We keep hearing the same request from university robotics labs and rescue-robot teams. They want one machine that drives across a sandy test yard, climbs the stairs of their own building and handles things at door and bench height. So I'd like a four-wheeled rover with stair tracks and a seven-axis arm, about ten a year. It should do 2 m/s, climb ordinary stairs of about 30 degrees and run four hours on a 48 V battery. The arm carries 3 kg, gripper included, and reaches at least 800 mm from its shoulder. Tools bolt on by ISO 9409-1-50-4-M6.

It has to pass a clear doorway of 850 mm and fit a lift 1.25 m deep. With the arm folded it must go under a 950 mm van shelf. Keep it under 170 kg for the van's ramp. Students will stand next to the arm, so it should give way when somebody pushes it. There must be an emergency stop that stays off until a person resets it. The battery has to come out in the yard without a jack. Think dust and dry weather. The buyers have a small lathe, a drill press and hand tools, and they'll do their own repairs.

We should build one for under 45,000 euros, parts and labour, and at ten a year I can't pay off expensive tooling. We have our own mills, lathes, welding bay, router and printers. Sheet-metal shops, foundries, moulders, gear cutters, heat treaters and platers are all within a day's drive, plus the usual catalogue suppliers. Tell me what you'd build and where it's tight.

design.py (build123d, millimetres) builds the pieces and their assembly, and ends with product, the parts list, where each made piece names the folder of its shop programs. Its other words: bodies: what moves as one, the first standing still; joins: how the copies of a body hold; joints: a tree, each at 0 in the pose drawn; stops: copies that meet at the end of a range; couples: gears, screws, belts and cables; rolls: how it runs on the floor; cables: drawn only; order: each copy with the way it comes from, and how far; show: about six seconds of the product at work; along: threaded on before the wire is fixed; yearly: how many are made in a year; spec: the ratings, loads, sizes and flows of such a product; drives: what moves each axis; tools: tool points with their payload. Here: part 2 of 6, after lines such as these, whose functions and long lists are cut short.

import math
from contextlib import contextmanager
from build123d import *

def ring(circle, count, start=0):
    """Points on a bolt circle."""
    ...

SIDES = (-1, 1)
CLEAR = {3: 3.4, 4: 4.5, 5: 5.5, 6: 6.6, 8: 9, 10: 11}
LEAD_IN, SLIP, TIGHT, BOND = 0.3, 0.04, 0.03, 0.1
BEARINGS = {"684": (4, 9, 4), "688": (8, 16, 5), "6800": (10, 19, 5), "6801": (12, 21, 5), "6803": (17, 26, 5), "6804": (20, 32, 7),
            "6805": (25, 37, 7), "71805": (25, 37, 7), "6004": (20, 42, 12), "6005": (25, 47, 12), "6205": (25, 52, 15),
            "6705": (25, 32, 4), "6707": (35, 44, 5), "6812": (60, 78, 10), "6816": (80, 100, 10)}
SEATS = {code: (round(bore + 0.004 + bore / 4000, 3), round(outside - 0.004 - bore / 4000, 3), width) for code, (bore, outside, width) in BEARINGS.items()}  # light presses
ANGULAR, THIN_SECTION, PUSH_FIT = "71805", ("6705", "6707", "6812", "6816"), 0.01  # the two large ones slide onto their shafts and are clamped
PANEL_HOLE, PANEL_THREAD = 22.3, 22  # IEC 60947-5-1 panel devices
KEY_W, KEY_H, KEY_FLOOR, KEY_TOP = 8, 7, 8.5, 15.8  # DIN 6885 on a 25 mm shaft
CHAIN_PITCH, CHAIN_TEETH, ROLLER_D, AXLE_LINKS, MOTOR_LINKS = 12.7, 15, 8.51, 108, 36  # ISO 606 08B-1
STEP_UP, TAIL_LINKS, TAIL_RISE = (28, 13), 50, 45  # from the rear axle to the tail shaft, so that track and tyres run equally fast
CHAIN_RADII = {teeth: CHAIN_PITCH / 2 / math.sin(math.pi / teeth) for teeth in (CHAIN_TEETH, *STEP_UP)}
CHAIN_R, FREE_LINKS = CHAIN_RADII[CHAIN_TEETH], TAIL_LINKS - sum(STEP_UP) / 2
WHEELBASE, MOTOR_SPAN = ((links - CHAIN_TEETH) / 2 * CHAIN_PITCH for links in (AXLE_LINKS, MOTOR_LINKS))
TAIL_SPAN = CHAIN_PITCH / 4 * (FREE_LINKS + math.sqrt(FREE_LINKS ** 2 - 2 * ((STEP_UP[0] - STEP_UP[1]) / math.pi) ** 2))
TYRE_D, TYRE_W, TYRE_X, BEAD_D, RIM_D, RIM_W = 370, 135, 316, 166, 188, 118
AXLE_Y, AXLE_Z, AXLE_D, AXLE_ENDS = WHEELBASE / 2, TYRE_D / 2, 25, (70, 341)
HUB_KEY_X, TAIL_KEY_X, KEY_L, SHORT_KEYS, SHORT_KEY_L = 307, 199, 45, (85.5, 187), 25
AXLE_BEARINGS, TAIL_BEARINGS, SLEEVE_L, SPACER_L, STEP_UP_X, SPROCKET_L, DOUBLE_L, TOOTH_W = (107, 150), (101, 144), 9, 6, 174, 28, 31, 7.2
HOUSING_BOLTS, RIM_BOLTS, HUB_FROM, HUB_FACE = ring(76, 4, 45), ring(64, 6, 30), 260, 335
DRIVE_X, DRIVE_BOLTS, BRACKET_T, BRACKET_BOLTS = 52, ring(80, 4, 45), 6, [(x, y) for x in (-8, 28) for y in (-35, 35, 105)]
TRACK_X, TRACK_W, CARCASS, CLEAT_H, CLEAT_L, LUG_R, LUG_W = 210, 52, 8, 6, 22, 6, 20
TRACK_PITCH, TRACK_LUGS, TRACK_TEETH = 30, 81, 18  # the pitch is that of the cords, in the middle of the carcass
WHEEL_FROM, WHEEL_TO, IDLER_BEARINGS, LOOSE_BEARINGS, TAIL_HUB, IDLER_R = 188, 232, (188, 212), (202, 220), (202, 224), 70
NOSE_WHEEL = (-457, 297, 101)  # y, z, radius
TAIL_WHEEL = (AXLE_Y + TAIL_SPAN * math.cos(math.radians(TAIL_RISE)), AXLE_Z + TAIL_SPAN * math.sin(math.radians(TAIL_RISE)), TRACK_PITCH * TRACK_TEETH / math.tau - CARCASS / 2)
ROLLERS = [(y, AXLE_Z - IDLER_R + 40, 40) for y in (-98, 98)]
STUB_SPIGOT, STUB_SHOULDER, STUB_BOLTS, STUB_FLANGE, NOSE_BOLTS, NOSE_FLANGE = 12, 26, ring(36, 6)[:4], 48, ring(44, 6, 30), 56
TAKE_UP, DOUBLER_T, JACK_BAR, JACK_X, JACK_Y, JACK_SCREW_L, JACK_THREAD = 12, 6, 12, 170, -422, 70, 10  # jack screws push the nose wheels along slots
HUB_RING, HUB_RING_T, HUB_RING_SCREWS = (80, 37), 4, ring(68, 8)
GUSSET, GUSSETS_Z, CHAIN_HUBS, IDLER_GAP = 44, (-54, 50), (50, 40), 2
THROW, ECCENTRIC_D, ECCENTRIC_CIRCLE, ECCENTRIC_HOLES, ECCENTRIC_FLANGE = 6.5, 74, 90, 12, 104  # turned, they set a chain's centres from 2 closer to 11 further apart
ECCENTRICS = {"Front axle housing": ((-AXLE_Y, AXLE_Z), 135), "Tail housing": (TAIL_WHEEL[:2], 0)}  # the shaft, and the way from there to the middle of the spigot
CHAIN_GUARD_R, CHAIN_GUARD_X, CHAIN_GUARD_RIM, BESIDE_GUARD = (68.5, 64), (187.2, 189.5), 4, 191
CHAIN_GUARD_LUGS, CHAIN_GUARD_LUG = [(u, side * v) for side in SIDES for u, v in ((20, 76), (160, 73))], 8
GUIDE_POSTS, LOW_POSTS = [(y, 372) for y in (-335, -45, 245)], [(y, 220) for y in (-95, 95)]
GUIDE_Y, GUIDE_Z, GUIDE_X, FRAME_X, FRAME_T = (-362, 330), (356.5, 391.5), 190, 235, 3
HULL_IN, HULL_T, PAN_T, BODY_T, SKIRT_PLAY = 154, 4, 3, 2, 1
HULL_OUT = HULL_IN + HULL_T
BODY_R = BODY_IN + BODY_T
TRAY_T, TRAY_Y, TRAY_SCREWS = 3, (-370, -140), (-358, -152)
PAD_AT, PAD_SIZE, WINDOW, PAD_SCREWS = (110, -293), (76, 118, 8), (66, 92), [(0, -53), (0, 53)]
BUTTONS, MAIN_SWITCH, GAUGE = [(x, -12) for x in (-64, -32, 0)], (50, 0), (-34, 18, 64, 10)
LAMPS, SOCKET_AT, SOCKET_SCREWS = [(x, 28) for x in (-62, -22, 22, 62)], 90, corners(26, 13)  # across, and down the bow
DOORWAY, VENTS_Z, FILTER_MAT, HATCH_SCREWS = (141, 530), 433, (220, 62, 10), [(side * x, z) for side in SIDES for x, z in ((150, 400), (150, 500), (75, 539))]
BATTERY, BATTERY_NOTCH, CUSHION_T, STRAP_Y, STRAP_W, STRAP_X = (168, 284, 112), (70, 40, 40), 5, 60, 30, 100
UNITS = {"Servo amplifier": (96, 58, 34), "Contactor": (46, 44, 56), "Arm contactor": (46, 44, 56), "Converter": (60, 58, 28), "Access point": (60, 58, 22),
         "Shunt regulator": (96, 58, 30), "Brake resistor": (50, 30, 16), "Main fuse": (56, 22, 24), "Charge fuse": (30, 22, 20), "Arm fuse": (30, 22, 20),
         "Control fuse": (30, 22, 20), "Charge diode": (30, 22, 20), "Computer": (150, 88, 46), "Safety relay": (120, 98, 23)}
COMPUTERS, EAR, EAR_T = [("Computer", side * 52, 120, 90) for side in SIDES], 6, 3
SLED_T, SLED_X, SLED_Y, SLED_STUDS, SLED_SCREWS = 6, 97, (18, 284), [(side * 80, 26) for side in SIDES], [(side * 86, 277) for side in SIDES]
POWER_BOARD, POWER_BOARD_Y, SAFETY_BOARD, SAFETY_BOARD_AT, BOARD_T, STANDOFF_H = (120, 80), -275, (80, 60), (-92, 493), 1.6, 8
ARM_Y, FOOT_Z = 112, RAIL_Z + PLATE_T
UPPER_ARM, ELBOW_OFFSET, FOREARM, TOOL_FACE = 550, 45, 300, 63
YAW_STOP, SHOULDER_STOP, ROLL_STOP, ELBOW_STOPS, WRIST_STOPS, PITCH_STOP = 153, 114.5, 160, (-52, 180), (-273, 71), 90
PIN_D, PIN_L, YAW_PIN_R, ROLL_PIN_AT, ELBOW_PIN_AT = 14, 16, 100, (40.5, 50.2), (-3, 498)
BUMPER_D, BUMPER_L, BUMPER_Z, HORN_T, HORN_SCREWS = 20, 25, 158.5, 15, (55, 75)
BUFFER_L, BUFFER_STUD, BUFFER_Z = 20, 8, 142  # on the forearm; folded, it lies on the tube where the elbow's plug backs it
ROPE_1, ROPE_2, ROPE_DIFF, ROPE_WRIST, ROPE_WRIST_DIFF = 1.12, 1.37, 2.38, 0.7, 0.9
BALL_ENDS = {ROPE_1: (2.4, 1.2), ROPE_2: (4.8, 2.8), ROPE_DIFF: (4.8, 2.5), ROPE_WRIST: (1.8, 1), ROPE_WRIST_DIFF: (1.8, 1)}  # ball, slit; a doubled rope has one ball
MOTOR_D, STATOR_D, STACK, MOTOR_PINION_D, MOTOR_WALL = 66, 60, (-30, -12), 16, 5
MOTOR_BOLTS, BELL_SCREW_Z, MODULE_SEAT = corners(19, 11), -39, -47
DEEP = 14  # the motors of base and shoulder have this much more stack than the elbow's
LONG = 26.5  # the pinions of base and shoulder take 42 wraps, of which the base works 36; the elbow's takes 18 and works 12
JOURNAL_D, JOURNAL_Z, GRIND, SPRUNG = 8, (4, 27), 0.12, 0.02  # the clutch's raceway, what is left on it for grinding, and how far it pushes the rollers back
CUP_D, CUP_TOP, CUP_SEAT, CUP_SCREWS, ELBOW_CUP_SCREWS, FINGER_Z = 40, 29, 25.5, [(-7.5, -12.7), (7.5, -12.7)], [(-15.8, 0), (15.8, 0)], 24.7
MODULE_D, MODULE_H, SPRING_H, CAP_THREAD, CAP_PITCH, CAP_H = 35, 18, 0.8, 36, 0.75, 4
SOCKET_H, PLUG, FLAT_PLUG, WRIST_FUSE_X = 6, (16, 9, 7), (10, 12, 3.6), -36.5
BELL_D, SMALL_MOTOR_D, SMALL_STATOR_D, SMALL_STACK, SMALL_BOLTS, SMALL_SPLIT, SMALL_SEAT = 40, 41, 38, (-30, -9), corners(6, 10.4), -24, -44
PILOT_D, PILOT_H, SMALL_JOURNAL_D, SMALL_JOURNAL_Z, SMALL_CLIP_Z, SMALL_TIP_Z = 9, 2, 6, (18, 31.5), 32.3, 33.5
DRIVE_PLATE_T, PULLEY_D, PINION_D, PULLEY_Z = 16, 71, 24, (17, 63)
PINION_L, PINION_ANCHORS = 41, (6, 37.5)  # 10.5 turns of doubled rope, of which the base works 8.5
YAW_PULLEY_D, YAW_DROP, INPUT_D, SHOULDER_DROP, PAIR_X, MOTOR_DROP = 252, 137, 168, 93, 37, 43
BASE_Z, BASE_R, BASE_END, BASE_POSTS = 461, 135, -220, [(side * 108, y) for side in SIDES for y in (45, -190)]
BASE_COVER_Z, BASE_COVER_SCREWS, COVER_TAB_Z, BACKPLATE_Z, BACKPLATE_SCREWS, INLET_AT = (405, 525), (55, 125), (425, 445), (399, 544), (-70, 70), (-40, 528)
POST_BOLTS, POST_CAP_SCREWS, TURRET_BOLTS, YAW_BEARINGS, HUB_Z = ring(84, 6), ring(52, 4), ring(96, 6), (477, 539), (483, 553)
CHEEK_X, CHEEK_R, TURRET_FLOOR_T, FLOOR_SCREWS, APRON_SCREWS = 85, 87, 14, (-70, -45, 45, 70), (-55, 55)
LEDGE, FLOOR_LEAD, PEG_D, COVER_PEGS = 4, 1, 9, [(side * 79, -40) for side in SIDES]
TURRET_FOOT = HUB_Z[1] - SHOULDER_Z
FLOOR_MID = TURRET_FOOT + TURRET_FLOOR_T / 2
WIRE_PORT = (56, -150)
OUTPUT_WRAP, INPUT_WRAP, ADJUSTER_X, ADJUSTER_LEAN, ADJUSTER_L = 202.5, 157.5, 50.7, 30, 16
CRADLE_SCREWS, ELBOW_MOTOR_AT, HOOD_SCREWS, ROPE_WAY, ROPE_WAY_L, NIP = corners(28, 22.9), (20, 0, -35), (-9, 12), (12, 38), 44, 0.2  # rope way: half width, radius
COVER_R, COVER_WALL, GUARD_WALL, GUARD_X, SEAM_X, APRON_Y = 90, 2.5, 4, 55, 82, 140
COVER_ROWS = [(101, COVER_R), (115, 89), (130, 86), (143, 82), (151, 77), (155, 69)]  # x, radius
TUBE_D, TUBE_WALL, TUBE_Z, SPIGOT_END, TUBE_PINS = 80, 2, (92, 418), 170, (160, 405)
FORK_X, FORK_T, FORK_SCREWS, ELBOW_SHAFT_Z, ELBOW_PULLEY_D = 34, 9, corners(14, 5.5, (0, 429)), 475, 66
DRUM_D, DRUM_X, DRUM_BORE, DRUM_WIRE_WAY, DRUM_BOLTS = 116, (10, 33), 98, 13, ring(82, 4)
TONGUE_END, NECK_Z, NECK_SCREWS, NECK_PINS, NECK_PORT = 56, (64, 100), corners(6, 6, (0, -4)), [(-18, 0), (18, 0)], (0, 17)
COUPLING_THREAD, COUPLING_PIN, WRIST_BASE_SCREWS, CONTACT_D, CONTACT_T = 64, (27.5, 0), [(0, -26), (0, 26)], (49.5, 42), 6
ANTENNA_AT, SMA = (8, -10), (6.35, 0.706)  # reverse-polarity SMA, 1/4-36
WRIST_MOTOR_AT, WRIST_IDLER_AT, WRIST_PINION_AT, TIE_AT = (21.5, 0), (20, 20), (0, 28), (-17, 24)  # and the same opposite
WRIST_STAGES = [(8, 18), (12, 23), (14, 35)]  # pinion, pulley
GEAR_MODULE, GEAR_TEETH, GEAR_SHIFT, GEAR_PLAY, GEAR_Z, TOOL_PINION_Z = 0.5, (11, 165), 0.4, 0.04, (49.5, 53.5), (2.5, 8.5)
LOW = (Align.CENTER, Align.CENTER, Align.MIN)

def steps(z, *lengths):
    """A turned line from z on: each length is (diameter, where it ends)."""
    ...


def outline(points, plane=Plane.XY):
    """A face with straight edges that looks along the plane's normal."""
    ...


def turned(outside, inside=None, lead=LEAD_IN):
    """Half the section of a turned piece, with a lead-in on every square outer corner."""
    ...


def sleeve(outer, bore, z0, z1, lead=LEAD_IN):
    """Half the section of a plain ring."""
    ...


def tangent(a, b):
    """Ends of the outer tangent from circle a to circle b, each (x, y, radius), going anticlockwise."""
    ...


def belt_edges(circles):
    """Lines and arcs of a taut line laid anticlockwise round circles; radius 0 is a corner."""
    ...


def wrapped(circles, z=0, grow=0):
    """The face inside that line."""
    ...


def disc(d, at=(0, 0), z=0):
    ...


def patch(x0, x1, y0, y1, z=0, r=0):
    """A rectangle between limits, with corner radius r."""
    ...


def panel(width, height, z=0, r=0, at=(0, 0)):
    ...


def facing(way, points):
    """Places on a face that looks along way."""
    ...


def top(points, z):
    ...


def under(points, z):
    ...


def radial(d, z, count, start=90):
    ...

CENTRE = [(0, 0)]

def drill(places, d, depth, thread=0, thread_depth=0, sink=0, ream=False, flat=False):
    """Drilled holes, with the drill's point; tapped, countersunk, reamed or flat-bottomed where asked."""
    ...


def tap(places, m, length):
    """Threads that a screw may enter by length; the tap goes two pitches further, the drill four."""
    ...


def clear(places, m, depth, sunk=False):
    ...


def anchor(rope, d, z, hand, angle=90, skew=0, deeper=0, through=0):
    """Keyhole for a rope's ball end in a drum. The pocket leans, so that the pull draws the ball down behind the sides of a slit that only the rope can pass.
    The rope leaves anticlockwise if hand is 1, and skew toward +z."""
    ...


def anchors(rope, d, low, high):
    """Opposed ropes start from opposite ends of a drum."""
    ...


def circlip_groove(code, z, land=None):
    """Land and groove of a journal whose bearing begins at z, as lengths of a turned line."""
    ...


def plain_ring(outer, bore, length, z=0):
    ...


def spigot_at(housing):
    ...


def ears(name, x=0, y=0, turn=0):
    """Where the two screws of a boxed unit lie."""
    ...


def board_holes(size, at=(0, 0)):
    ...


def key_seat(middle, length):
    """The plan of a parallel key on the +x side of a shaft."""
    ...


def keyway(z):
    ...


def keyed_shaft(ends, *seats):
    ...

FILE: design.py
def make_axle():
    return keyed_shaft(AXLE_ENDS, (HUB_KEY_X, KEY_L), *((x, SHORT_KEY_L) for x in SHORT_KEYS))


def make_tail_shaft():
    return keyed_shaft((TAIL_BEARINGS[0] - SPACER_L, TAIL_HUB[1]), (TAIL_KEY_X, KEY_L))


def housing_section(inner, outer, *lengths):
    _, seat, width = SEATS["6205"]
    return turned(steps(inner, *lengths), steps(inner, (seat, inner + width), (46, outer), (seat, lengths[-1][1])), 0.5)


def make_axle_housing():
    with BuildPart() as housing:
        revolve(housing_section(*AXLE_BEARINGS, (60, HULL_OUT), (90, HULL_OUT + 10), (60, STEP_UP_X - 1)))
        tap(under(HOUSING_BOLTS, HULL_OUT), 6, 10)
    return housing.part


def eccentric_housing(name, heights, *nose):
    """Spigot and flange stand off the bearings' axis. A hook spanner turns it until the chain is tight; at the end of their slots its screws move on one hole."""
    holes = [(THROW + x, y) for x, y in ring(ECCENTRIC_CIRCLE, ECCENTRIC_HOLES, 45 - ECCENTRICS[name][1])]
    rounds, spare = ((ECCENTRIC_D, HULL_IN - 1, HULL_OUT), (ECCENTRIC_FLANGE, HULL_OUT, HULL_OUT + 10)), 2 * THROW + 1
    with BuildPart() as housing:
        revolve(housing_section(*heights, (60, HULL_IN - 1), *((d + spare, end) for d, _, end in rounds), *nose))
        for d, start, end in rounds:
            extrude(disc(2 * d, z=start) - disc(d, (THROW, 0), start), end - start, mode=Mode.SUBTRACT)
        tap(under(holes, HULL_OUT), 6, 10)
        drill(radial(60, heights[1] - 16, 6), 6, 3.5)
    return housing.part


def make_front_axle_housing():
    return eccentric_housing("Front axle housing", AXLE_BEARINGS, (60, STEP_UP_X - 1))


def make_tail_housing():
    return eccentric_housing("Tail housing", TAIL_BEARINGS)


def make_chain_guard():  # shuts a tail chain in against the hull's side
    ends, (inside, outside) = [(u, 0, r) for u, r in zip((0, TAIL_SPAN), CHAIN_GUARD_R)], CHAIN_GUARD_X
    with BuildPart() as guard:
        extrude(wrapped(ends, HULL_OUT), outside - HULL_OUT)
        fillet(guard.edges().group_by(Axis.Z)[-1], 3)
        extrude([wrapped([(u, 0, CHAIN_GUARD_LUG), (u, v, CHAIN_GUARD_LUG)], HULL_OUT) for u, v in CHAIN_GUARD_LUGS], CHAIN_GUARD_LUG)
        extrude(wrapped(ends, HULL_OUT, -CHAIN_GUARD_RIM), inside - HULL_OUT, mode=Mode.SUBTRACT)
        extrude([disc(CHAIN_HUBS[0] + 2, z=inside), disc(CHAIN_HUBS[1] + 2 * THROW + 1, (TAIL_SPAN + 4, 0), inside)], outside - inside, mode=Mode.SUBTRACT)
        extrude([disc(CLEAR[5] + 0.3, at, HULL_OUT) for at in CHAIN_GUARD_LUGS], CHAIN_GUARD_LUG, mode=Mode.SUBTRACT)
    return guard.part


def make_bearing_spacer():
    return plain_ring(30, AXLE_D + 0.1, AXLE_BEARINGS[1] - AXLE_BEARINGS[0] - SEATS["6205"][2])


def make_seal_sleeve():
    return plain_ring(32, AXLE_D + 0.1, SLEEVE_L)


def make_sprocket_spacer():
    return plain_ring(32, AXLE_D + 0.1, SPACER_L)


def make_axle_spacer():
    return plain_ring(32, AXLE_D + 0.1, SPROCKET_L)


def make_idler_spacer():  # bears on the inner ring alone, and keeps the chain wheel's hub off the loose idler
    with BuildPart() as spacer:
        extrude(disc(32) - disc(AXLE_D + 0.2), IDLER_GAP)
    return spacer.part


def make_spacer_ring():
    return plain_ring(28.5, AXLE_D + 0.1, 2)


def make_axle_washer():
    return plain_ring(36, CLEAR[10], 4)


def make_stub_washer():
    return plain_ring(STUB_SHOULDER, CLEAR[8], 3)


def make_stub_spacer():  # between the inner rings: the press and the end screw bear through it, and spare the balls
    bore, _, width = BEARINGS["6004"]
    return plain_ring(STUB_SHOULDER, bore + 0.1, IDLER_BEARINGS[1] - IDLER_BEARINGS[0] - width)


def make_track_sprocket():
    """Drives the track at the tail, where seven lugs lie in its flutes."""
    d, width = 2 * TAIL_WHEEL[2], WHEEL_TO - BESIDE_GUARD
    with BuildPart() as sprocket:
        revolve(turned(steps(BESIDE_GUARD, (d, WHEEL_TO)), steps(BESIDE_GUARD, (140, TAIL_HUB[0]), (AXLE_D + SLIP, TAIL_HUB[1]), (140, WHEEL_TO))))
        extrude([disc(2 * LUG_R + 1, at, BESIDE_GUARD) for at in ring(d, TRACK_TEETH)], width, mode=Mode.SUBTRACT)
        extrude([keyway(BESIDE_GUARD), *(disc(36, at, BESIDE_GUARD) for at in ring(92, 6, 30))], width, mode=Mode.SUBTRACT)
    return sprocket.part


def make_wheel_hub():
    end, seat = AXLE_ENDS[1], HUB_KEY_X - 28
    with BuildPart() as hub:
        revolve(turned(steps(HUB_FROM, (45, HUB_FACE - 12), (78, HUB_FACE), (40 - 0.1, end)), steps(HUB_FROM, (AXLE_D + 1, seat), (AXLE_D + SLIP, end)), 0.5))
        extrude(keyway(HUB_FROM), end - HUB_FROM, mode=Mode.SUBTRACT)
        tap(top(RIM_BOLTS, HUB_FACE), 6, 12)
    return hub.part


def stub(face, flange, thickness, bolts):
    end = IDLER_BEARINGS[1] + SEATS["6004"][2]
    with BuildPart() as shaft:
        revolve(turned(steps(HULL_IN, (STUB_SPIGOT, face), (flange, face + thickness), (STUB_SHOULDER, IDLER_BEARINGS[0]), (SEATS["6004"][0], end)), lead=0.5))
        tap(under(bolts, face), 5, thickness)
        tap(top(CENTRE, end), 8, 14)
    return shaft.part


def make_stub_shaft():
    return stub(HULL_OUT, STUB_FLANGE, 8, STUB_BOLTS)


def make_nose_stub():
    with BuildPart() as shaft:
        add(stub(HULL_OUT + DOUBLER_T, NOSE_FLANGE, 12, NOSE_BOLTS))
        drill(radial(NOSE_FLANGE, JACK_X, 1, 180), CLEAR[6], NOSE_FLANGE - JACK_THREAD)  # the jack screw passes through the flange, and takes its key from ahead
        tap(radial(NOSE_FLANGE, JACK_X, 1, 0), 6, JACK_THREAD)
    return shaft.part


def idler(radius, code="6004", rings=IDLER_BEARINGS, recess=(), start=WHEEL_FROM):
    """A plain track wheel; its groove guides the track's lugs."""
    _, seat, width = SEATS[code]
    seat, groove = seat - 2 * TIGHT, LUG_W / 2 + 1  # acetal takes a tighter fit
    with BuildPart() as wheel:
        revolve(turned(steps(start, (2 * radius, TRACK_X - groove), (2 * (radius - LUG_R - 1), TRACK_X + groove), (2 * radius, WHEEL_TO)),
                       steps(start, *recess, (seat, rings[0] + width), (BEARINGS[code][1] - 7, rings[1]), (seat, WHEEL_TO))))
    return wheel.part


def make_nose_wheel():
    with BuildPart() as wheel:
        add(idler(NOSE_WHEEL[2]))
        tap(under(HUB_RING_SCREWS, WHEEL_FROM), 4, 8)
    return wheel.part


def make_hub_ring():  # keeps the nose wheel on its inner bearing
    with BuildPart() as cover:
        with BuildSketch():
            Circle(HUB_RING[0] / 2)
            Circle(HUB_RING[1] / 2, mode=Mode.SUBTRACT)
            with Locations(HUB_RING_SCREWS):
                Circle(CLEAR[4] / 2, mode=Mode.SUBTRACT)
        extrude(amount=HUB_RING_T)
    return cover.part


def make_axle_idler():  # runs loose on a wheel's axle
    return idler(IDLER_R, "6005", LOOSE_BEARINGS, [(104, LOOSE_BEARINGS[0])], BESIDE_GUARD)


def make_track_roller():
    return idler(ROLLERS[0][2])


def make_frame_post():
    with BuildPart() as post:
        revolve(turned(steps(HULL_OUT, (19, GUIDE_X), (15.8, FRAME_X)), lead=0.5))
        tap(top(CENTRE, FRAME_X) + under(CENTRE, HULL_OUT), 6, 14)
    return post.part


def make_track_guide():
    with BuildPart() as guide:
        extrude(patch(*GUIDE_Y, *GUIDE_Z), FRAME_X - GUIDE_X)
        drill(top(GUIDE_POSTS, FRAME_X - GUIDE_X), 16, FRAME_X - GUIDE_X + 1)
    return guide.part


def make_track_frame():
    with BuildPart() as frame:
        with BuildSketch() as plate:
            add(outline([(-440, 388), (-350, 330), (-335, 140), (335, 140), (468, 320), (445, 388)]))
            fillet(plate.vertices(), 5)
            with Locations(spigot_at("Front axle housing"), (AXLE_Y, AXLE_Z)):
                Circle(25, mode=Mode.SUBTRACT)
            with Locations(GUIDE_POSTS + LOW_POSTS):
                Circle(CLEAR[6] / 2, mode=Mode.SUBTRACT)
        extrude(amount=FRAME_T)
    return frame.part


# ================================================================ bought parts of the vehicle
def make_tyre():
    r, half, bead = TYRE_D / 2, TYRE_W / 2, RIM_W / 2 - 4
    crown, grooves = lambda z: r - 9 * (z / 52) ** 2, range(-40, 41, 20)
    with BuildPart() as tyre:
        with BuildSketch(Plane.XZ):
            with BuildLine():
                Polyline([(crown(z), z) for z in (-52, *grooves, 52)])
                for s in SIDES:
                    ThreePointArc((crown(52), s * 52), (r - 16, s * (half - 7)), (r - 27, s * (half - 2.5)))
                    ThreePointArc((r - 27, s * (half - 2.5)), (r - 50, s * half), (RIM_D / 2, s * bead))
                Polyline((RIM_D / 2, -bead), (BEAD_D / 2, -bead), (BEAD_D / 2, bead), (RIM_D / 2, bead))
            make_face()
            add(patch(BEAD_D / 2 - 1, r - 50, 10 - bead, bead - 10), mode=Mode.SUBTRACT)
            add(patch(RIM_D / 2 + 8, r - 16, 10 - half, half - 10, r=28), mode=Mode.SUBTRACT)  # the air
            with Locations([(r - 30, side * (half - 2.5)) for side in SIDES]):
                Circle(2)  # a rib round each sidewall
            for z in grooves:
                add(patch(crown(z) - 3.5, r + 1, z - 1.2, z + 1.2), mode=Mode.SUBTRACT)
        revolve()
        sipes = [Rot(0, 0, 12 * k + 6 * row + 3) * Pos(crown(z) + 3, 0, z) * Rot(0, -z / 2.6, 0) * Rot(25 * (-1) ** row, 0, 0)
                 for row, z in enumerate((-46.5, -30, -10, 10, 30, 46.5)) for k in range(30)]
        sipe = Box(12, 4, 8, mode=Mode.PRIVATE)
        add([place * sipe for place in sipes], mode=Mode.SUBTRACT, clean=False)
    return tyre.part


def make_rim():
    half, face = RIM_W / 2, HUB_FACE - TYRE_X
    with BuildPart() as rim:
        revolve(turned(steps(-half, (RIM_D, 4 - half), (BEAD_D, half - 4), (RIM_D, half)),
                       [(86, -half), (79, 9 - half), (77, 0), (77, half - 16), (80, half - 6), (86, half)], 1))
        revolve(outline([(20, face), (42, face), (78, face + 12), (78, face + 22), (42, face + 8), (20, face + 8)], Plane.XZ))
        window = wrapped([(52, 0, 9), (58, -27, 10), (63, 0, 12), (58, 27, 10)])
        extrude([Rot(0, 0, 120 * k + 45) * window for k in range(3)], half, mode=Mode.SUBTRACT)
        clear(top(RIM_BOLTS, face + 8), 6, 8)
    return rim.part


def stations(circles, count, angle):
    """Evenly spaced places along a belt, x pointing outward; one lies at angle on the first circle."""
    path, (x, y, r), places = belt_edges(circles), circles[0], []
    pitch, leaving = sum(edge.length for edge in path) / count, path[0].position_at(0)
    u = (math.radians(angle) - math.atan2(leaving.Y - y, leaving.X - x)) % -math.tau * r % pitch
    for edge in path:
        while u < edge.length:
            way = edge.tangent_at(u / edge.length)
            places.append(Pos(edge.position_at(u / edge.length)) * Rot(0, 0, math.degrees(math.atan2(-way.X, way.Y))))
            u += pitch
        u -= edge.length
    return places


def make_track():
    wheels = [TAIL_WHEEL, NOSE_WHEEL, (-AXLE_Y, AXLE_Z, IDLER_R), (AXLE_Y, AXLE_Z, IDLER_R)]
    places = [place * Pos(-CARCASS / 2, 0) for place in stations([(y, z, r + CARCASS / 2) for y, z, r in wheels], TRACK_LUGS, TAIL_RISE)]
    crest = CARCASS + CLEAT_H
    cleat = outline([(CARCASS - 2, -CLEAT_L / 2 - 1), (crest, 1 - CLEAT_L / 2), (crest, CLEAT_L / 2 - 1), (CARCASS - 2, CLEAT_L / 2 + 1)])
    with BuildPart() as track:
        extrude(wrapped(wheels, grow=CARCASS), TRACK_W / 2, both=True)
        extrude(wrapped(wheels), TRACK_W / 2, both=True, mode=Mode.SUBTRACT)
        extrude([Pos(0, 0, -TRACK_W / 2) * place * cleat for place in places], TRACK_W)
        extrude([place * disc(2 * LUG_R, z=-LUG_W / 2) for place in places], LUG_W)  # drive lugs
    return track.part


def roller_chain(wheels, rollers):
    """Rollers between two rows of plates."""
    with BuildPart() as loop:
        for z in (-7.2, 3.9):
            extrude(wrapped(wheels, z, 5.5), 3.3)
            extrude(wrapped(wheels, z, -5.5), 3.3, mode=Mode.SUBTRACT)
        extrude([disc(ROLLER_D, at, -8.2) for at in rollers], 16.4)
    return loop.part


def chain(links, span):
    """Round two equal sprockets."""
    run, pins = round(span / CHAIN_PITCH + 0.5), ring(2 * CHAIN_R, CHAIN_TEETH, 180 / CHAIN_TEETH - 90)
    half = [(k * CHAIN_PITCH, -CHAIN_R) for k in range(run)] + [(span + x, y) for x, y in pins[:links // 2 - run]]
    return roller_chain([(0, 0, CHAIN_R), (span, 0, CHAIN_R)], [at for x, y in half for at in ((x, y), (span - x, -y))])


def make_tail_chain():
    wheels = [(x, 0, CHAIN_RADII[teeth]) for x, teeth in zip((0, TAIL_SPAN), STEP_UP)]
    return roller_chain(wheels, [(place.position.X, place.position.Y) for place in stations(wheels, TAIL_LINKS, 180 + 180 / STEP_UP[0])])


def make_axle_chain():
    return chain(AXLE_LINKS, WHEELBASE)


def make_motor_chain():
    return chain(MOTOR_LINKS, MOTOR_SPAN)


def chain_wheel(*lengths, teeth=CHAIN_TEETH):
    end, r = lengths[-1][1], CHAIN_RADII[teeth]
    with BuildPart() as sprocket:
        revolve(turned(steps(0, *lengths), steps(0, (AXLE_D + 0.02, end))))
        gap = wrapped([(r, 0, ROLLER_D / 2 + 0.05), (r + 5, 0, 6.6)])
        extrude([Rot(0, 0, 360 * k / teeth) * gap for k in range(teeth)] + [keyway(0)], end, mode=Mode.SUBTRACT)
    return sprocket.part


def make_large_chain_wheel():
    return chain_wheel((118, TOOTH_W), (CHAIN_HUBS[0], SPROCKET_L - IDLER_GAP), teeth=STEP_UP[0])


def make_small_chain_wheel():
    return chain_wheel((58, TOOTH_W), (CHAIN_HUBS[1], SPROCKET_L), teeth=STEP_UP[1])


def make_chain_sprocket():
    return chain_wheel((66, TOOTH_W), (45, SPROCKET_L))


def make_double_sprocket():
    return chain_wheel((66, TOOTH_W), (45, DOUBLE_L - TOOTH_W), (66, DOUBLE_L))


def make_gear_motor():
    with BuildPart() as motor:
        revolve(turned(steps(-196, (78, -162), (70, -72), (90, 0), (60, 4)), steps(-196, (0, -30), (32.1, 4)), 1))  # brake and encoder, motor, gearbox
        extrude(panel(86, 86, -162, 10), 90)
        tap(top(DRIVE_BOLTS, 0), 6, 12)
    return motor.part


def make_gear_motor_shaft():
    collar = AXLE_ENDS[0] - DRIVE_X
    with BuildPart() as shaft:
        revolve(turned(steps(-30, (32, collar), (AXLE_D, collar + SPROCKET_L - 0.5))))
        extrude(key_seat(collar + SPROCKET_L / 2, SHORT_KEY_L), KEY_H)  # comes with its key
        tap(top(CENTRE, collar + SPROCKET_L - 0.5), 10, 21)
    return shaft.part


def make_parallel_key():
    with BuildPart() as key:
        extrude(key_seat(0, KEY_L), KEY_H)
    return key.part


def make_short_key():
    with BuildPart() as key:
        extrude(key_seat(0, SHORT_KEY_L), KEY_H)
    return key.part


def make_shaft_seal():
    return plain_ring(52, 32, 7)


def make_battery():
    width, length, height = BATTERY
    with BuildPart() as battery:
        extrude(Plane.XZ * patch(-width / 2, width / 2, 0, height, -length / 2, 3), length)
        with Locations([(0, y + side * (STRAP_W / 2 + 3.1), height) for y in (-STRAP_Y, STRAP_Y) for side in SIDES]):
            Box(width - 20, 6, 4, align=LOW)  # ribs beside the straps
        with Locations((0, (BATTERY_NOTCH[1] - length) / 2, height - BATTERY_NOTCH[2])):
            Box(*BATTERY_NOTCH, align=LOW, mode=Mode.SUBTRACT)
            Box(50, 24, 12, align=LOW)  # keyed power socket
    return battery.part


def boxed(name, fins=0):
    length, width, height = UNITS[name]
    with BuildPart() as unit:
        extrude(panel(length + 4 * EAR, width, r=3), EAR_T)
        extrude(panel(length, width, r=3), height)
        clear(top(ears(name), EAR_T), 4, EAR_T)
        if fins:
            with Locations((0, 0, height)), GridLocations(0, (width - 8) / fins, 1, fins):
                Box(length - 36, 3, 10, mode=Mode.SUBTRACT)
        with Locations([(side * (length / 2 - 9), 0, height) for side in SIDES]):
            Box(12, width - 8, 5, align=LOW)  # sockets
    return unit.part


def make_servo_amplifier():
    return boxed("Servo amplifier", 7)


def make_contactor():
    return boxed("Contactor")


def make_arm_contactor():
    return boxed("Arm contactor")


def make_safety_relay():
    return boxed("Safety relay")


def make_shunt_regulator():
    return boxed("Shunt regulator", 7)


def make_brake_resistor():
    return boxed("Brake resistor", 4)


def make_converter():
    return boxed("Converter", 7)


def make_access_point():
    return boxed("Access point")


def make_main_fuse():
    return boxed("Main fuse")


def make_charge_fuse():
    return boxed("Charge fuse")


def make_arm_fuse():
    return boxed("Arm fuse")


def make_control_fuse():
    return boxed("Control fuse")


def make_charge_diode():
    return boxed("Charge diode")


def make_computer():
    length, width, height = UNITS["Computer"]
    with BuildPart() as unit:
        extrude(panel(length + 4 * EAR, width, r=3), EAR_T)
        extrude(panel(length, width, r=3), height)
        clear(top(ears("Computer"), EAR_T), 4, EAR_T)
        with Locations((0, 0, height)), GridLocations(0, 8, 1, 10):
            Box(length, 3, 10, mode=Mode.SUBTRACT)
        with Locations((length / 2, 0, height / 2)):
            Box(4, width - 8, 16)  # sockets
    return unit.part


def make_shoulder_screw():
    with BuildPart() as stud:
        revolve(turned(steps(-6, (4, 0), (5.5, SLED_T + 0.2), (10, SLED_T + 2.6)), lead=0))
        extrude(panel(1, 10, SLED_T + 2.6), -1.2, mode=Mode.SUBTRACT)
    return stud.part


def make_antenna_socket():
    with BuildPart() as socket:
        revolve(turned(steps(-PAN_T - 12, (5, -PAN_T - 2), (11, -PAN_T), (SMA[0], 8)), lead=0))
    return socket.part


def make_antenna_nut():
    with BuildPart() as nut:
        with BuildSketch():
            RegularPolygon(4, 6, major_radius=False)
            Circle(SMA[0] / 2, mode=Mode.SUBTRACT)
        extrude(amount=2)
    return nut.part


def make_mast_antenna():
    with BuildPart() as antenna:
        revolve(turned([(6.5, 0), (6.5, 30), (5, 34), (3.5, 175)], steps(0, (SMA[0], 7), (0, 175)), 0))
    return antenna.part


def panel_barrel(*head, depth=32):
    """Half the section of a 22 mm panel device: contact block, thread, then its head above the panel's face."""
    return turned(steps(-depth, (19, -14), (PANEL_THREAD, 0), *head), lead=0.6)


def make_stop_button():
    with BuildPart() as button:
        revolve(panel_barrel((28, 7), (22, 12)))
        with Locations((0, 0, 11)):
            Cylinder(15, 13, align=LOW)
        fillet(button.edges().sort_by(Axis.Z)[-1], 5)
    return button.part


def make_edge_trim():
    with BuildPart() as trim:
        extrude(Plane.YZ * patch(-5, 1.5, -1.5, TRAY_T + 1.5, r=1), 124, both=True)
        extrude(Plane.YZ * patch(-5, 0, 0, TRAY_T), 124, both=True, mode=Mode.SUBTRACT)
    return trim.part


def make_filter_mat():  # behind the service hatch's vents
    with BuildPart() as mat:
        extrude(panel(*FILTER_MAT[:2], r=4), -FILTER_MAT[2])
    return mat.part


def make_nose_trim():
    with BuildPart() as trim:
        revolve(Plane.XZ * (disc(5, (BODY_R, 2.5)) & patch(BODY_R, BODY_R + 5, 0, 5)), revolution_arc=180)
    return trim.part


def make_stop_collar():
    return plain_ring(46, PANEL_HOLE, 2)


def make_push_button():
    with BuildPart() as button:
        revolve(panel_barrel((27, 3), (19, 6)))
    return button.part


def make_arm_switch():
    return make_push_button()


def make_main_switch():
    with BuildPart() as switch:
        revolve(panel_barrel((44, 6), (34, 10)))
        extrude(panel(10, 40, 10, 4), 12)
    return switch.part


def make_lamp():
    with BuildPart() as lamp:
        revolve(panel_barrel((39, 4)))
        Cylinder(18, 12, align=LOW)
        fillet(lamp.edges().sort_by(Axis.Z)[-1], 7)
    return lamp.part


def make_service_socket():
    with BuildPart() as socket:
        revolve(panel_barrel((26, 13), depth=17))
        extrude(panel(56, 30, r=5), 6)
    return socket.part


def make_arm_socket():
    with BuildPart() as socket:
        revolve(panel_barrel((27, 3), (21, 18), depth=17))
    return socket.part


def make_panel_nut():
    with BuildPart() as nut:
        with BuildSketch():
            RegularPolygon(13, 6, major_radius=False, rotation=30)
            Circle(PANEL_THREAD / 2, mode=Mode.SUBTRACT)
        extrude(amount=4)
    return nut.part


def make_charge_socket():
    with BuildPart() as socket:
        extrude(panel(68, 42, r=4), 3)
        extrude(panel(32, 24, r=2), -26)
        extrude(panel(28, 20, 3, 2), -18, mode=Mode.SUBTRACT)
        extrude(panel(25, 10, -15, 4), 14)
        extrude([disc(4, (x, 0), -15) for x in (-8, 0, 8)], 14, mode=Mode.SUBTRACT)  # the contacts lie deep in their insulator
        clear(top(SOCKET_SCREWS, 3), 3, 3)
    return socket.part


def make_battery_gauge():
    with BuildPart() as gauge:
        extrude(panel(*GAUGE[2:], r=1), 6)
        extrude(panel(GAUGE[2] - 4.4, GAUGE[3] - 3.4), -12)
    return gauge.part


def make_status_display():
    with BuildPart() as display:
        extrude(panel(WINDOW[0] - 0.6, WINDOW[1] - 0.6, r=2), PAD_SIZE[2])
    return display.part


def bare_board(size):
    with BuildPart() as board:
        with BuildSketch():
            Rectangle(*size)
            with Locations(board_holes(size)):
                Circle(1.6, mode=Mode.SUBTRACT)
        extrude(amount=BOARD_T)
    return board.part

def make_power_board():  # 12 V fuses, the stop circuit's terminals and the precharge
    return bare_board(POWER_BOARD)


def make_safety_board():  # watches the arm's bus voltage and CAN traffic
    return bare_board(SAFETY_BOARD)


# ================================================================ arm motors (z = 0 is the mounting face, the pinion points to +z)
def module_pocket(seat):
    """Thread, module bore and encoder room of a motor's rear end, as lengths of a turned line."""
    return (CAP_THREAD, seat - MODULE_H), (MODULE_D + 0.2, seat), (30, seat + 4.6)


def bell_end(seat):
    return seat - MODULE_H - SOCKET_H


def motor_housing(deeper):
    with BuildPart() as housing:
        revolve(turned(steps(-43 - deeper, (MOTOR_D, 0)), steps(-43 - deeper, (STATOR_D + 0.05, STACK[1]), (57.5, -7), (SEATS["6803"][1], -2), (22, 0))))
        tap(top(MOTOR_BOLTS, 0), 4, 7)
        clear(radial(MOTOR_D, BELL_SCREW_Z - deeper, 3), 3, 3)
    return housing.part


def make_motor_housing():
    return motor_housing(DEEP)


def make_elbow_motor_housing():
    return motor_housing(0)


def make_motor_bell():
    end = bell_end(MODULE_SEAT)
    with BuildPart() as bell:
        revolve(turned(steps(end, (BELL_D, -44.5), (MOTOR_D, -43), (STATOR_D, -35)), steps(end, *module_pocket(MODULE_SEAT), (13, -40.5), (SEATS["688"][1], -35))))
        tap(radial(STATOR_D, BELL_SCREW_Z, 3), 3, 6)
        drill(top([(0, -11.8)], -35), 4, 8)  # phase leads
    return bell.part


def motor_shaft_section(longer, deeper, stock=0):
    start, end = (z + longer for z in JOURNAL_Z)
    return turned(steps(-44.5 - deeper, (4, -41 - deeper), (SEATS["688"][0], -35.5 - deeper), (10.4, -32 - deeper), (20 - SLIP, STACK[1] + 1), (24, -8), (19.6, -7),
                        (SEATS["6803"][0], -1), (MOTOR_PINION_D, start), (JOURNAL_D + 2 * stock, end)))


def motor_shaft(longer, deeper):
    """Rotor shaft with the inner half of the split pinion and the hardened, ground raceway of its clutch; the rope's groove is left off."""
    with BuildPart() as shaft:
        revolve(motor_shaft_section(longer, deeper))
        anchor(ROPE_1, MOTOR_PINION_D, 1.2, 1)
    return shaft.part


def make_motor_shaft():
    return motor_shaft(LONG, DEEP)


def make_elbow_motor_shaft():  # shorter than the other three, to turn inside the tail hood
    return motor_shaft(0, 0)


def make_pinion_sleeve():
    """Outer half of the split pinion; its collar anchors a rope and catches the tensioner's finger."""
    with BuildPart() as half:
        revolve(turned(steps(JOURNAL_Z[0] + 0.2, (MOTOR_PINION_D, 22.4), (19, JOURNAL_Z[1])), steps(JOURNAL_Z[0] + 0.2, (12 - TIGHT, 26.2), (9, JOURNAL_Z[1]))))
        drill(radial(19, FINGER_Z, 1, -90), 2.5, 2)
        anchor(ROPE_1, 19, FINGER_Z, -1, skew=-30)
    return half.part


def tensioner_cup(longer, window, height, bolts):
    """Its lip keeps the pinion's sleeve on the shaft."""
    end = CUP_TOP + longer
    with BuildPart() as cup:
        revolve(turned(steps(MOTOR_WALL, (CUP_D, end)), steps(MOTOR_WALL, (21, end - 1.5), (16, end))))
        extrude(patch(*window, CUP_D, MOTOR_WALL), height, mode=Mode.SUBTRACT)  # for the ropes
        clear(under(bolts, MOTOR_WALL), 3, CUP_SEAT - MOTOR_WALL)
        drill(top(bolts, end), 6, end - CUP_SEAT, flat=True)
        drill(radial(CUP_D, FINGER_Z + longer, 1, -90), 7, 10.5)
    return cup.part


def make_tensioner_cup():
    return tensioner_cup(LONG, (-CUP_D, CUP_D, -7.5), 18 + LONG, CUP_SCREWS)


def make_elbow_tensioner_cup():
    return tensioner_cup(0, (-11, 11, -CUP_D), 15, ELBOW_CUP_SCREWS)


def make_module_cap():
    with BuildPart() as cap:
        revolve(sleeve(CAP_THREAD, 14, -CAP_H, 0, 0.5))
        drill(under(ring(25, 2), -CAP_H), 3, CAP_H + 1)  # for a pin spanner
    return cap.part


def make_wrist_motor_housing():
    with BuildPart() as housing:
        revolve(turned(steps(SMALL_SPLIT, (SMALL_MOTOR_D, 0), (PILOT_D - SLIP, PILOT_H)),
                       steps(SMALL_SPLIT, (SMALL_STATOR_D + 0.05, SMALL_STACK[1]), (35, -5), (SEATS["684"][1], -1), (7, PILOT_H))))
        tap(top(SMALL_BOLTS, 0), 3, 5)
    return housing.part


def make_wrist_motor_bell():
    end = bell_end(SMALL_SEAT)
    with BuildPart() as bell:
        revolve(turned(steps(end, (BELL_D, -35), (SMALL_MOTOR_D, SMALL_SPLIT)),
                       steps(end, *module_pocket(SMALL_SEAT), (7, -38), (SEATS["684"][1], -34), (SMALL_STATOR_D + 0.05, SMALL_SPLIT))))  # the stator lines it up with the housing
        drill(top([(0, -12)], -34), 3, 6)  # phase leads
    return bell.part


def small_motor_shaft(*nose):
    with BuildPart() as shaft:
        revolve(turned(steps(-41.5, (SEATS["684"][0], -34), (5.5, -5), *nose), lead=0.15))
    return shaft.part


def make_wrist_motor_shaft():
    return small_motor_shaft((SEATS["684"][0], 10))


def make_tool_motor_shaft():
    return small_motor_shaft((SEATS["684"][0], TOOL_PINION_Z[0]), (3 - SLIP, TOOL_PINION_Z[1]))


def stator(d, bore, stack, overhang):
    with BuildPart() as wound:
        revolve(sleeve(d, bore, *stack, 0.2))
        revolve(sleeve(d - 4.5, bore + 2, stack[0] - overhang, stack[1] + overhang, 1))
    return wound.part


def make_motor_stator():
    return stator(STATOR_D, 40, (STACK[0] - DEEP, STACK[1]), 4)


def make_elbow_stator():
    return stator(STATOR_D, 40, STACK, 4)


def rotor(deeper):
    return plain_ring(39, 20, STACK[1] - STACK[0] + deeper + 2, STACK[0] - deeper - 1)


def make_motor_rotor():
    return rotor(DEEP)


def make_elbow_rotor():
    return rotor(0)


def make_wrist_stator():
    return stator(SMALL_STATOR_D, 20, SMALL_STACK, 3)


def make_wrist_rotor():
    return plain_ring(19.2, 5.5 + SLIP, SMALL_STACK[1] - SMALL_STACK[0], SMALL_STACK[0])


def make_drive_module():
    with BuildPart() as module:
        with BuildSketch():
            Circle(MODULE_D / 2)
            with PolarLocations(MODULE_D / 2, 22, 15, 330):
                Circle(0.7, mode=Mode.SUBTRACT)  # flutes with the edge contacts
        extrude(amount=-MODULE_H)
        extrude(disc(7, (7, 0)), 1.25)  # encoder lens, 1.75 from the scale
        extrude(disc(13, z=-MODULE_H), -SOCKET_H)  # its socket stands out through the cap
        extrude(plug_nose(-MODULE_H - SOCKET_H, 0.05), 5.2, mode=Mode.SUBTRACT)
    return module.part


def plug_nose(z=0, grow=0):
    """A keyed outline that enters one way round."""
    return wrapped([(-3.5, -2, 1), (3.5, -2, 1), (2.5, 2, 1), (-2.5, 2, 1)], z, grow)


def angled_plug(length, width, height):
    with BuildPart() as plug:
        extrude(panel(length, width, r=1), -height)
        extrude(plug_nose(), 5)
    return plug.part


def make_module_plug():
    return angled_plug(*PLUG)


def make_wrist_plug():
    return angled_plug(*FLAT_PLUG)


def make_wrist_fuse():
    with BuildPart() as fuse:
        extrude(panel(8, 16, r=1), -7)
    return fuse.part


def make_forearm_contacts():
    return plain_ring(CONTACT_D[0] - BOND, 30, CONTACT_T, NECK_Z[1] - CONTACT_T)


def make_wrist_contacts():
    return plain_ring(CONTACT_D[1] - BOND, 30, CONTACT_T, NECK_Z[1])


def make_stop_pin():
    with BuildPart() as pin:
        revolve(turned(steps(-8, (5, 0), (PIN_D, PIN_L))))
        extrude(outline(ring(4 / math.cos(math.pi / 6), 6), Plane.XY.offset(PIN_L)), -4, mode=Mode.SUBTRACT)
    return pin.part


def buffer(length, stud):
    with BuildPart() as bumper:
        revolve(turned([*steps(-stud, (6, 0), (BUMPER_D, length - 6)), (BUMPER_D / 2 - 2, length)]))
    return bumper.part


def make_bump_stop():
    return buffer(BUMPER_L, 10)


def make_elbow_buffer():
    return buffer(BUFFER_L, BUFFER_STUD)


def make_rope_ferrule():
    with BuildPart() as ferrule:
        revolve(sleeve(2, 1, -2, 2, 0))
    return ferrule.part


def make_encoder_scale():
    with BuildPart() as wheel:
        revolve(turned(steps(3, (19, 4.2), (6, 5.7)), steps(3, (4 + SLIP, 5.7)), 0.15))
    return wheel.part


def make_disc_spring():
    with BuildPart() as spring:
        revolve(outline([(12, -0.3), (17, 0), (17, 0.3 - SPRING_H), (12, -SPRING_H)], Plane.XZ))
    return spring.part


def make_roller_clutch():
    return plain_ring(12, JOURNAL_D - SPRUNG, 22, JOURNAL_Z[0] + 0.2)


def make_wrist_clutch():
    return plain_ring(10, SMALL_JOURNAL_D - SPRUNG, 12, SMALL_JOURNAL_Z[0] + 0.5)


def make_rope_adjuster():
    ball, width = BALL_ENDS[ROPE_DIFF]
    with BuildPart() as adjuster:
        extrude(outline(ring(8 / math.cos(math.pi / 6), 6)), 4.5)
        extrude(disc(6), -ADJUSTER_L)
        extrude(wrapped([(0, 0, width / 2), (0, 6, width / 2)]), ADJUSTER_L, both=True, mode=Mode.SUBTRACT)  # it slips over the rope once the ball is through the rim
        extrude(disc(ball + 0.2, z=2), 3, mode=Mode.SUBTRACT)
    return adjuster.part


def make_tensioner_solenoid():
    with BuildPart() as solenoid:
        revolve(turned(steps(-10, (2, -9), (6.95, -0.4)), lead=0))
    return solenoid.part


# ================================================================ rope drives
def pair(drop):
    """Axes of the two pulley-pinions, drop away from the joint's axis."""
    return [(side * PAIR_X, -drop) for side in SIDES]


def motor_holes(place, cup_screws):
    """Screw holes for a motor and its tensioner cup in a wall."""
    clear([place * p for p in top(MOTOR_BOLTS, MOTOR_WALL)], 4, MOTOR_WALL, sunk=True)
    tap([place * p for p in top(cup_screws, MOTOR_WALL)], 3, MOTOR_WALL)


def motor_seat(drop):
    return Pos(0, -drop - MOTOR_DROP, DRIVE_PLATE_T - MOTOR_WALL)


def drive_seats(drop):
    """Bearing seats of a pair of pulley-pinions and the pocket of their motor, in a drive plate."""
    _, seat, width = SEATS["6805"]
    extrude([disc(33, at) for at in pair(drop)], DRIVE_PLATE_T, mode=Mode.SUBTRACT)
    extrude([disc(seat, at, z) for at in pair(drop) for z in (0, DRIVE_PLATE_T - width)], width, mode=Mode.SUBTRACT)
    extrude(disc(MOTOR_D + 0.2, (0, -drop - MOTOR_DROP)), DRIVE_PLATE_T - MOTOR_WALL, mode=Mode.SUBTRACT)
    motor_holes(motor_seat(drop), CUP_SCREWS)
    drill([motor_seat(drop) * Pos(0, 0, MOTOR_WALL)], 22, MOTOR_WALL + 0.5)  # a rope's ball passes beside the pinion


def make_pulley_pinion():
    """Each of a pair uses one anchor of each drum."""
    start, end = PULLEY_Z
    with BuildPart() as pulley:
        revolve(turned(steps(-PINION_L, (PINION_D, -3), *circlip_groove("6805", 0), (SEATS["6805"][0], DRIVE_PLATE_T), (28.5, start), (PULLEY_D, end)),
                       steps(-PINION_L, (12, start + 4), (PULLEY_D - 7, end))))
        anchors(ROPE_1, PULLEY_D, start + 2, end - 2.5)
        anchors(ROPE_2, PINION_D, *(-z for z in PINION_ANCHORS[::-1]))
    return pulley.part


def coil(d, rope, z0, z1):
    """Half the section of rope wraps lying side by side on a drum."""
    count = max(int((z1 - z0) / rope), 1)
    crest = [(d / 2 + rope * r, z0 + rope * (k + z)) for k in range(count) for r, z in ((0.7, 0), (1, 0.3), (1, 0.7))]
    return outline([(d / 2, z0), *crest, (d / 2 + 0.7 * rope, z0 + count * rope), (d / 2, z0 + count * rope)], Plane.XZ)


def ropes(rope, drums, spans):
    """The opposed ropes of one stage. drums: (x, y, diameter, from z, to z); spans: (drum, z there, next drum, z there), anticlockwise."""
    with BuildPart() as stage:
        for x, y, d, z0, z1 in drums:
            revolve(Pos(x, y) * coil(d, rope, z0, z1), Axis((x, y, 0), (0, 0, 1)))
        for a, za, b, zb in spans:
            start, end = tangent(*((x, y, (d + rope) / 2) for x, y, d, _, _ in (drums[a], drums[b])))
            start, end = start + Vector(0, 0, za), end + Vector(0, 0, zb)
            extrude(Plane(start, z_dir=end - start) * outline(ring(0.95 * rope, 8, 10)), (end - start).length)
    return stage.part


def make_first_stage_ropes():
    drums = [(0, 0, MOTOR_PINION_D, 6, 22 + LONG), (PAIR_X, MOTOR_DROP, PULLEY_D, 20, 28), (-PAIR_X, MOTOR_DROP, PULLEY_D, 26, 34)]
    return ropes(ROPE_1, drums, [(0, 26.1, 1, 26.1), (2, 27.8, 0, 27.8)])


def second_stage(d, drop):
    near, far = (-z for z in PINION_ANCHORS)
    middle, (left, right) = (near + far) / 2, pair(drop)
    drums = [(0, 0, d, middle - 4.2, middle + 4.2), (*left, PINION_D, far + ROPE_2, middle), (*right, PINION_D, middle, near - ROPE_2)]
    return ropes(ROPE_2, drums, [span for z in (1.4, 2.9) for span in ((0, middle - z, 1, middle - z), (2, middle + z, 0, middle + z))])


def make_yaw_ropes():
    return second_stage(YAW_PULLEY_D, YAW_DROP)


def make_shoulder_ropes():
    return second_stage(INPUT_D, SHOULDER_DROP)


def make_long_elbow_ropes():
    x, _, z = ELBOW_MOTOR_AT
    drums = [(0, z, MOTOR_PINION_D, x + 2, x + 19), (0, ELBOW_SHAFT_Z, ELBOW_PULLEY_D, 2, 9), (0, ELBOW_SHAFT_Z, ELBOW_PULLEY_D, -9, -2)]
    return ropes(ROPE_1, drums, [(0, x + 5.2, 1, 6), (2, -5, 0, x + 4)])  # as the elbow unfolds, both spans walk 12.5 outward on the motor's pinion


def make_elbow_ropes():
    drums = [(0, ELBOW_SHAFT_Z, PINION_D, -4.2, 4.2), (ELBOW_OFFSET, UPPER_ARM, DRUM_D, -4.2, 4.2)]
    return ropes(ROPE_2, drums, [(0, -0.8, 1, -0.8), (1, 0.8, 0, 0.8)])


def wrist_stage(number, driver, driven, width):
    pinion, pulley = WRIST_STAGES[number - 1]
    return ropes(ROPE_WRIST, [(*driver, pinion, 0, width), (*driven, pulley, 0, width)], [(0, 2.4, 1, 2.4), (1, 3.2, 0, 3.2)])


def make_first_wrist_ropes():
    return wrist_stage(1, WRIST_MOTOR_AT, WRIST_IDLER_AT, 6)


def make_second_wrist_ropes():
    return wrist_stage(2, WRIST_IDLER_AT, WRIST_PINION_AT, 6)


def make_third_wrist_ropes():
    return wrist_stage(3, WRIST_PINION_AT, (0, 0), 6)


# ================================================================ arm base, inside the body
def arch(radius, foot, z=0):
    """A half circle about the origin on straight legs that run down to foot."""
    return wrapped([(-radius, foot, 0), (radius, foot, 0), (0, 0, radius)], z)


YAW_PINS = [ring(2 * YAW_PIN_R, 1, 90 + side * (YAW_STOP + 2 * math.degrees(math.asin(PIN_D / 2 / YAW_PIN_R))))[0] for side in SIDES]


def make_base_plate():
    middle = DRIVE_PLATE_T / 2
    with BuildPart() as plate:
        with BuildSketch():
            add(arch(BASE_R, BASE_END))
            Circle(25, mode=Mode.SUBTRACT)
            add(disc(22, (WIRE_PORT[0], WIRE_PORT[1] + SHOULDER_DROP - YAW_DROP)), mode=Mode.SUBTRACT)
            add([panel(48, 180, r=16, at=(side * 94, -72)) for side in SIDES] + [panel(110, 40, r=16, at=(0, 84))], mode=Mode.SUBTRACT)
        extrude(amount=DRIVE_PLATE_T)
        drive_seats(YAW_DROP)
        tap(top(BASE_POSTS, DRIVE_PLATE_T), 8, DRIVE_PLATE_T)
        tap(under(POST_BOLTS, 0), 6, DRIVE_PLATE_T)
        tap([radial(2 * BASE_R, middle, 1, angle)[0] for angle in BASE_COVER_SCREWS], 4, 8)
        tap(under(YAW_PINS, 0), 5, 8)
        tap(facing((0, -1, 0), [(x, BASE_END, middle) for x in BACKPLATE_SCREWS]), 4, 8)
    return plate.part


def make_base_post():
    return plain_ring(19, CLEAR[8], BASE_Z - DRIVE_PLATE_T - FOOT_Z)


def cover_tab():
    """The end of each leg of the base's cover enters a slot in the backplate."""
    low, high = COVER_TAB_Z
    return [(BASE_END, low), (BASE_END, high), (BASE_END - 8, high - 4), (BASE_END - 8, low + 4)]


def make_base_cover():
    low, high = BASE_COVER_Z
    with BuildPart() as cover:
        extrude(arch(BASE_R + 2, BASE_END, low), high - low)
        extrude(arch(BASE_R, BASE_END, low), high - low, mode=Mode.SUBTRACT)
        extrude([outline(cover_tab(), Plane.YZ.offset(side * (BASE_R + 1))) for side in SIDES], 1, both=True)
        extrude([radial(2 * BASE_R, BASE_Z - DRIVE_PLATE_T / 2, 1, angle)[0] * disc(5) for angle in BASE_COVER_SCREWS], 3, both=True, mode=Mode.SUBTRACT)
    return cover.part


def make_backplate():
    with BuildPart() as plate:
        with BuildSketch():
            add(patch(-BASE_R - 8, BASE_R + 8, *BACKPLATE_Z, r=3))
            add([patch(side * (BASE_R + 1) - 1.5, side * (BASE_R + 1) + 1.5, COVER_TAB_Z[0] - 0.5, COVER_TAB_Z[1] + 0.5) for side in SIDES], mode=Mode.SUBTRACT)
            add([disc(CLEAR[4], (x, BASE_Z - DRIVE_PLATE_T / 2)) for x in BACKPLATE_SCREWS], mode=Mode.SUBTRACT)
            add(disc(PANEL_HOLE, INLET_AT), mode=Mode.SUBTRACT)
        extrude(amount=2)
        drill(top(board_holes(SAFETY_BOARD, SAFETY_BOARD_AT), 2), 4.2, 3)
    return plate.part


def make_king_post():
    end = YAW_BEARINGS[1] + BEARINGS["6812"][2] - NIP  # short of the stack, so that the cap clamps it
    with BuildPart() as post:
        revolve(turned(steps(BASE_Z - 4, (50 - SLIP, BASE_Z), (98, BASE_Z + 8), (65, YAW_BEARINGS[0]), (BEARINGS["6812"][0] - PUSH_FIT, end)), steps(BASE_Z - 4, (44, end)), 0.5))
        clear(under(POST_BOLTS, BASE_Z), 6, 8)
        tap(top(POST_CAP_SCREWS, end), 4, 9)
    return post.part


def make_king_post_cap():
    with BuildPart() as cap:
        revolve(sleeve(65, 40, 0, 4))
        clear(top(POST_CAP_SCREWS, 4), 4, 4, sunk=True)
    return cap.part


def inner_spacer(code, heights):
    bore, _, width = BEARINGS[code]
    return plain_ring(bore + 5, bore + 0.2, heights[1] - heights[0] - width, heights[0] + width)


def make_yaw_spacer():
    return inner_spacer("6812", YAW_BEARINGS)


def make_turret_hub():
    (low, high), (_, seat, width) = HUB_Z, SEATS["6812"]
    with BuildPart() as hub:
        revolve(turned(steps(YAW_BEARINGS[0], (84 - SLIP, low), (108, high), (84 - SLIP, high + 3)),
                       steps(YAW_BEARINGS[0], (seat, YAW_BEARINGS[0] + width), (74, YAW_BEARINGS[1]), (seat, high + 3)), 0.5))
        tap(top(TURRET_BOLTS, high), 5, 12)
        tap(under(TURRET_BOLTS, low), 4, 8)
    return hub.part


def make_yaw_pulley():
    start, end, inside = BASE_Z + 2, BASE_Z + PINION_L + 1, YAW_PULLEY_D - 12
    with BuildPart() as pulley:
        revolve(turned(steps(start, (YAW_PULLEY_D, end)), steps(start, (inside, HUB_Z[0] - 5), (84, HUB_Z[0]), (inside, end))))
        clear(under(TURRET_BOLTS, HUB_Z[0] - 5), 4, 5, sunk=True)
        tap(under([(0, YAW_PIN_R)], HUB_Z[0] - 5), 5, 5)
        anchors(ROPE_2, YAW_PULLEY_D, *(BASE_Z + z for z in PINION_ANCHORS))
    return pulley.part


# ================================================================ turret
def make_turret_floor():
    middle, edge = TURRET_FLOOR_T / 2, CHEEK_X + LEDGE
    with BuildPart() as floor:
        extrude(panel(2 * edge, 2 * CHEEK_R), TURRET_FLOOR_T)
        chamfer(floor.edges().group_by(Axis.Z)[-1].filter_by(Axis.Y), FLOOR_LEAD)  # leads the cheeks on
        extrude(disc(84), TURRET_FLOOR_T, mode=Mode.SUBTRACT)
        clear(top(TURRET_BOLTS, TURRET_FLOOR_T), 5, TURRET_FLOOR_T)
        drill(top(TURRET_BOLTS, TURRET_FLOOR_T), 9.5, 6, flat=True)
        tap(top([(0, s * y) for s in SIDES for y in HORN_SCREWS], TURRET_FLOOR_T), 6, TURRET_FLOOR_T)
        tap([p for s in SIDES for p in facing((s, 0, 0), [(s * edge, y, middle) for y in FLOOR_SCREWS])], 6, 17)
        drill([p for s in SIDES for p in facing((s, 0, 0), [(s * edge, 0, middle)])], 6, 14, ream=True)
        tap([p for s in SIDES for p in facing((0, s, 0), [(x, s * CHEEK_R, middle) for x in APRON_SCREWS])], 4, 8)
    return floor.part


BUMPER_SEAT = Rot(SHOULDER_STOP, 0, 0) * Pos(0, -TUBE_D / 2 - BUMPER_L, BUMPER_Z) * Rot(-90, 0, 0)


def make_stop_horn():  # carries a bump stop of the shoulder, inside the apron
    foot = TURRET_FOOT + TURRET_FLOOR_T
    seat = [tuple((BUMPER_SEAT * Pos(0, side * BUMPER_D / 2)).position)[1:] for side in SIDES]
    with BuildPart() as horn:
        extrude(outline([(-47, foot), (-100, foot), *seat, (-83, foot + 10), (-47, foot + 10)]), HORN_T)
        clear(facing((0, 1, 0), [(-y, foot + 10, HORN_T / 2) for y in HORN_SCREWS]), 6, 10)
        tap([Pos(0, 0, HORN_T / 2) * Plane.YZ.location.inverse() * BUMPER_SEAT], 6, 10)
    return horn.part


def make_turret_cheek():
    _, seat, width = SEATS["6805"]
    with BuildPart() as cheek:
        with BuildSketch():
            add(arch(CHEEK_R, TURRET_FOOT))
            add([disc(33), disc(30, WIRE_PORT), *(disc(42, at) for at in ring(104, 6, -30)[:5])], mode=Mode.SUBTRACT)
        extrude(amount=DRIVE_PLATE_T)
        extrude(disc(seat), width, mode=Mode.SUBTRACT)
        drive_seats(SHOULDER_DROP)
        extrude(patch(-CHEEK_R, CHEEK_R, TURRET_FOOT, TURRET_FOOT + TURRET_FLOOR_T), LEDGE + SLIP, mode=Mode.SUBTRACT)  # its ledge stands on the floor
        clear(top([(y, FLOOR_MID) for y in FLOOR_SCREWS], DRIVE_PLATE_T), 6, DRIVE_PLATE_T)
        drill(top([(0, FLOOR_MID)], DRIVE_PLATE_T), 6, DRIVE_PLATE_T, ream=True)
        drill(top(COVER_PEGS, DRIVE_PLATE_T), PEG_D + 0.5, 9)
    return cheek.part


def make_shoulder_cover():
    foot, (flange, _), inside = TURRET_FOOT + 3, COVER_ROWS[0], CHEEK_R + 0.2
    with BuildPart() as cover:
        loft([arch(r, foot, x) for x, r in COVER_ROWS])
        extrude(arch(COVER_R, foot, SEAM_X), flange - SEAM_X)
        room = [(SEAM_X, inside), (flange + 0.2, inside), (128, 83.5), (142, 79.5), (149, 75), (COVER_ROWS[-1][0] - COVER_WALL, 68)]
        loft([arch(r, foot - 1, x) for x, r in room], ruled=True, mode=Mode.SUBTRACT)
        for place in (Pos(0, -120), Pos(0, -20), Rot(0, 0, 90), Rot(0, 0, 180) * Pos(0, 20), Rot(0, 0, 180) * Pos(0, 120)):
            barb = [(inside + 1, SEAM_X), (inside, SEAM_X), (CHEEK_R - 0.6, CHEEK_X - 0.8), (CHEEK_R - 0.6, CHEEK_X - 0.1), (inside + 1, CHEEK_X - 0.1)]
            stop = [(inside + 1, flange + 0.1), (CHEEK_R - 3, flange + 0.1), (CHEEK_R - 3, flange + 3), (inside + 1, flange + 3)]
            extrude([place * outline(points, Plane.XZ) for points in (barb, stop)], 6, both=True)  # clips over the cheek's edge
        for side, (x, y) in zip(SIDES, COVER_PEGS):  # pegs in the cheek keep it from riding up
            extrude(panel(16, 16, flange + 0.1, at=(x + side, y)), 6)
            extrude(disc(PEG_D, (x, y), flange + 0.1), -7, taper=5)
    return cover.part
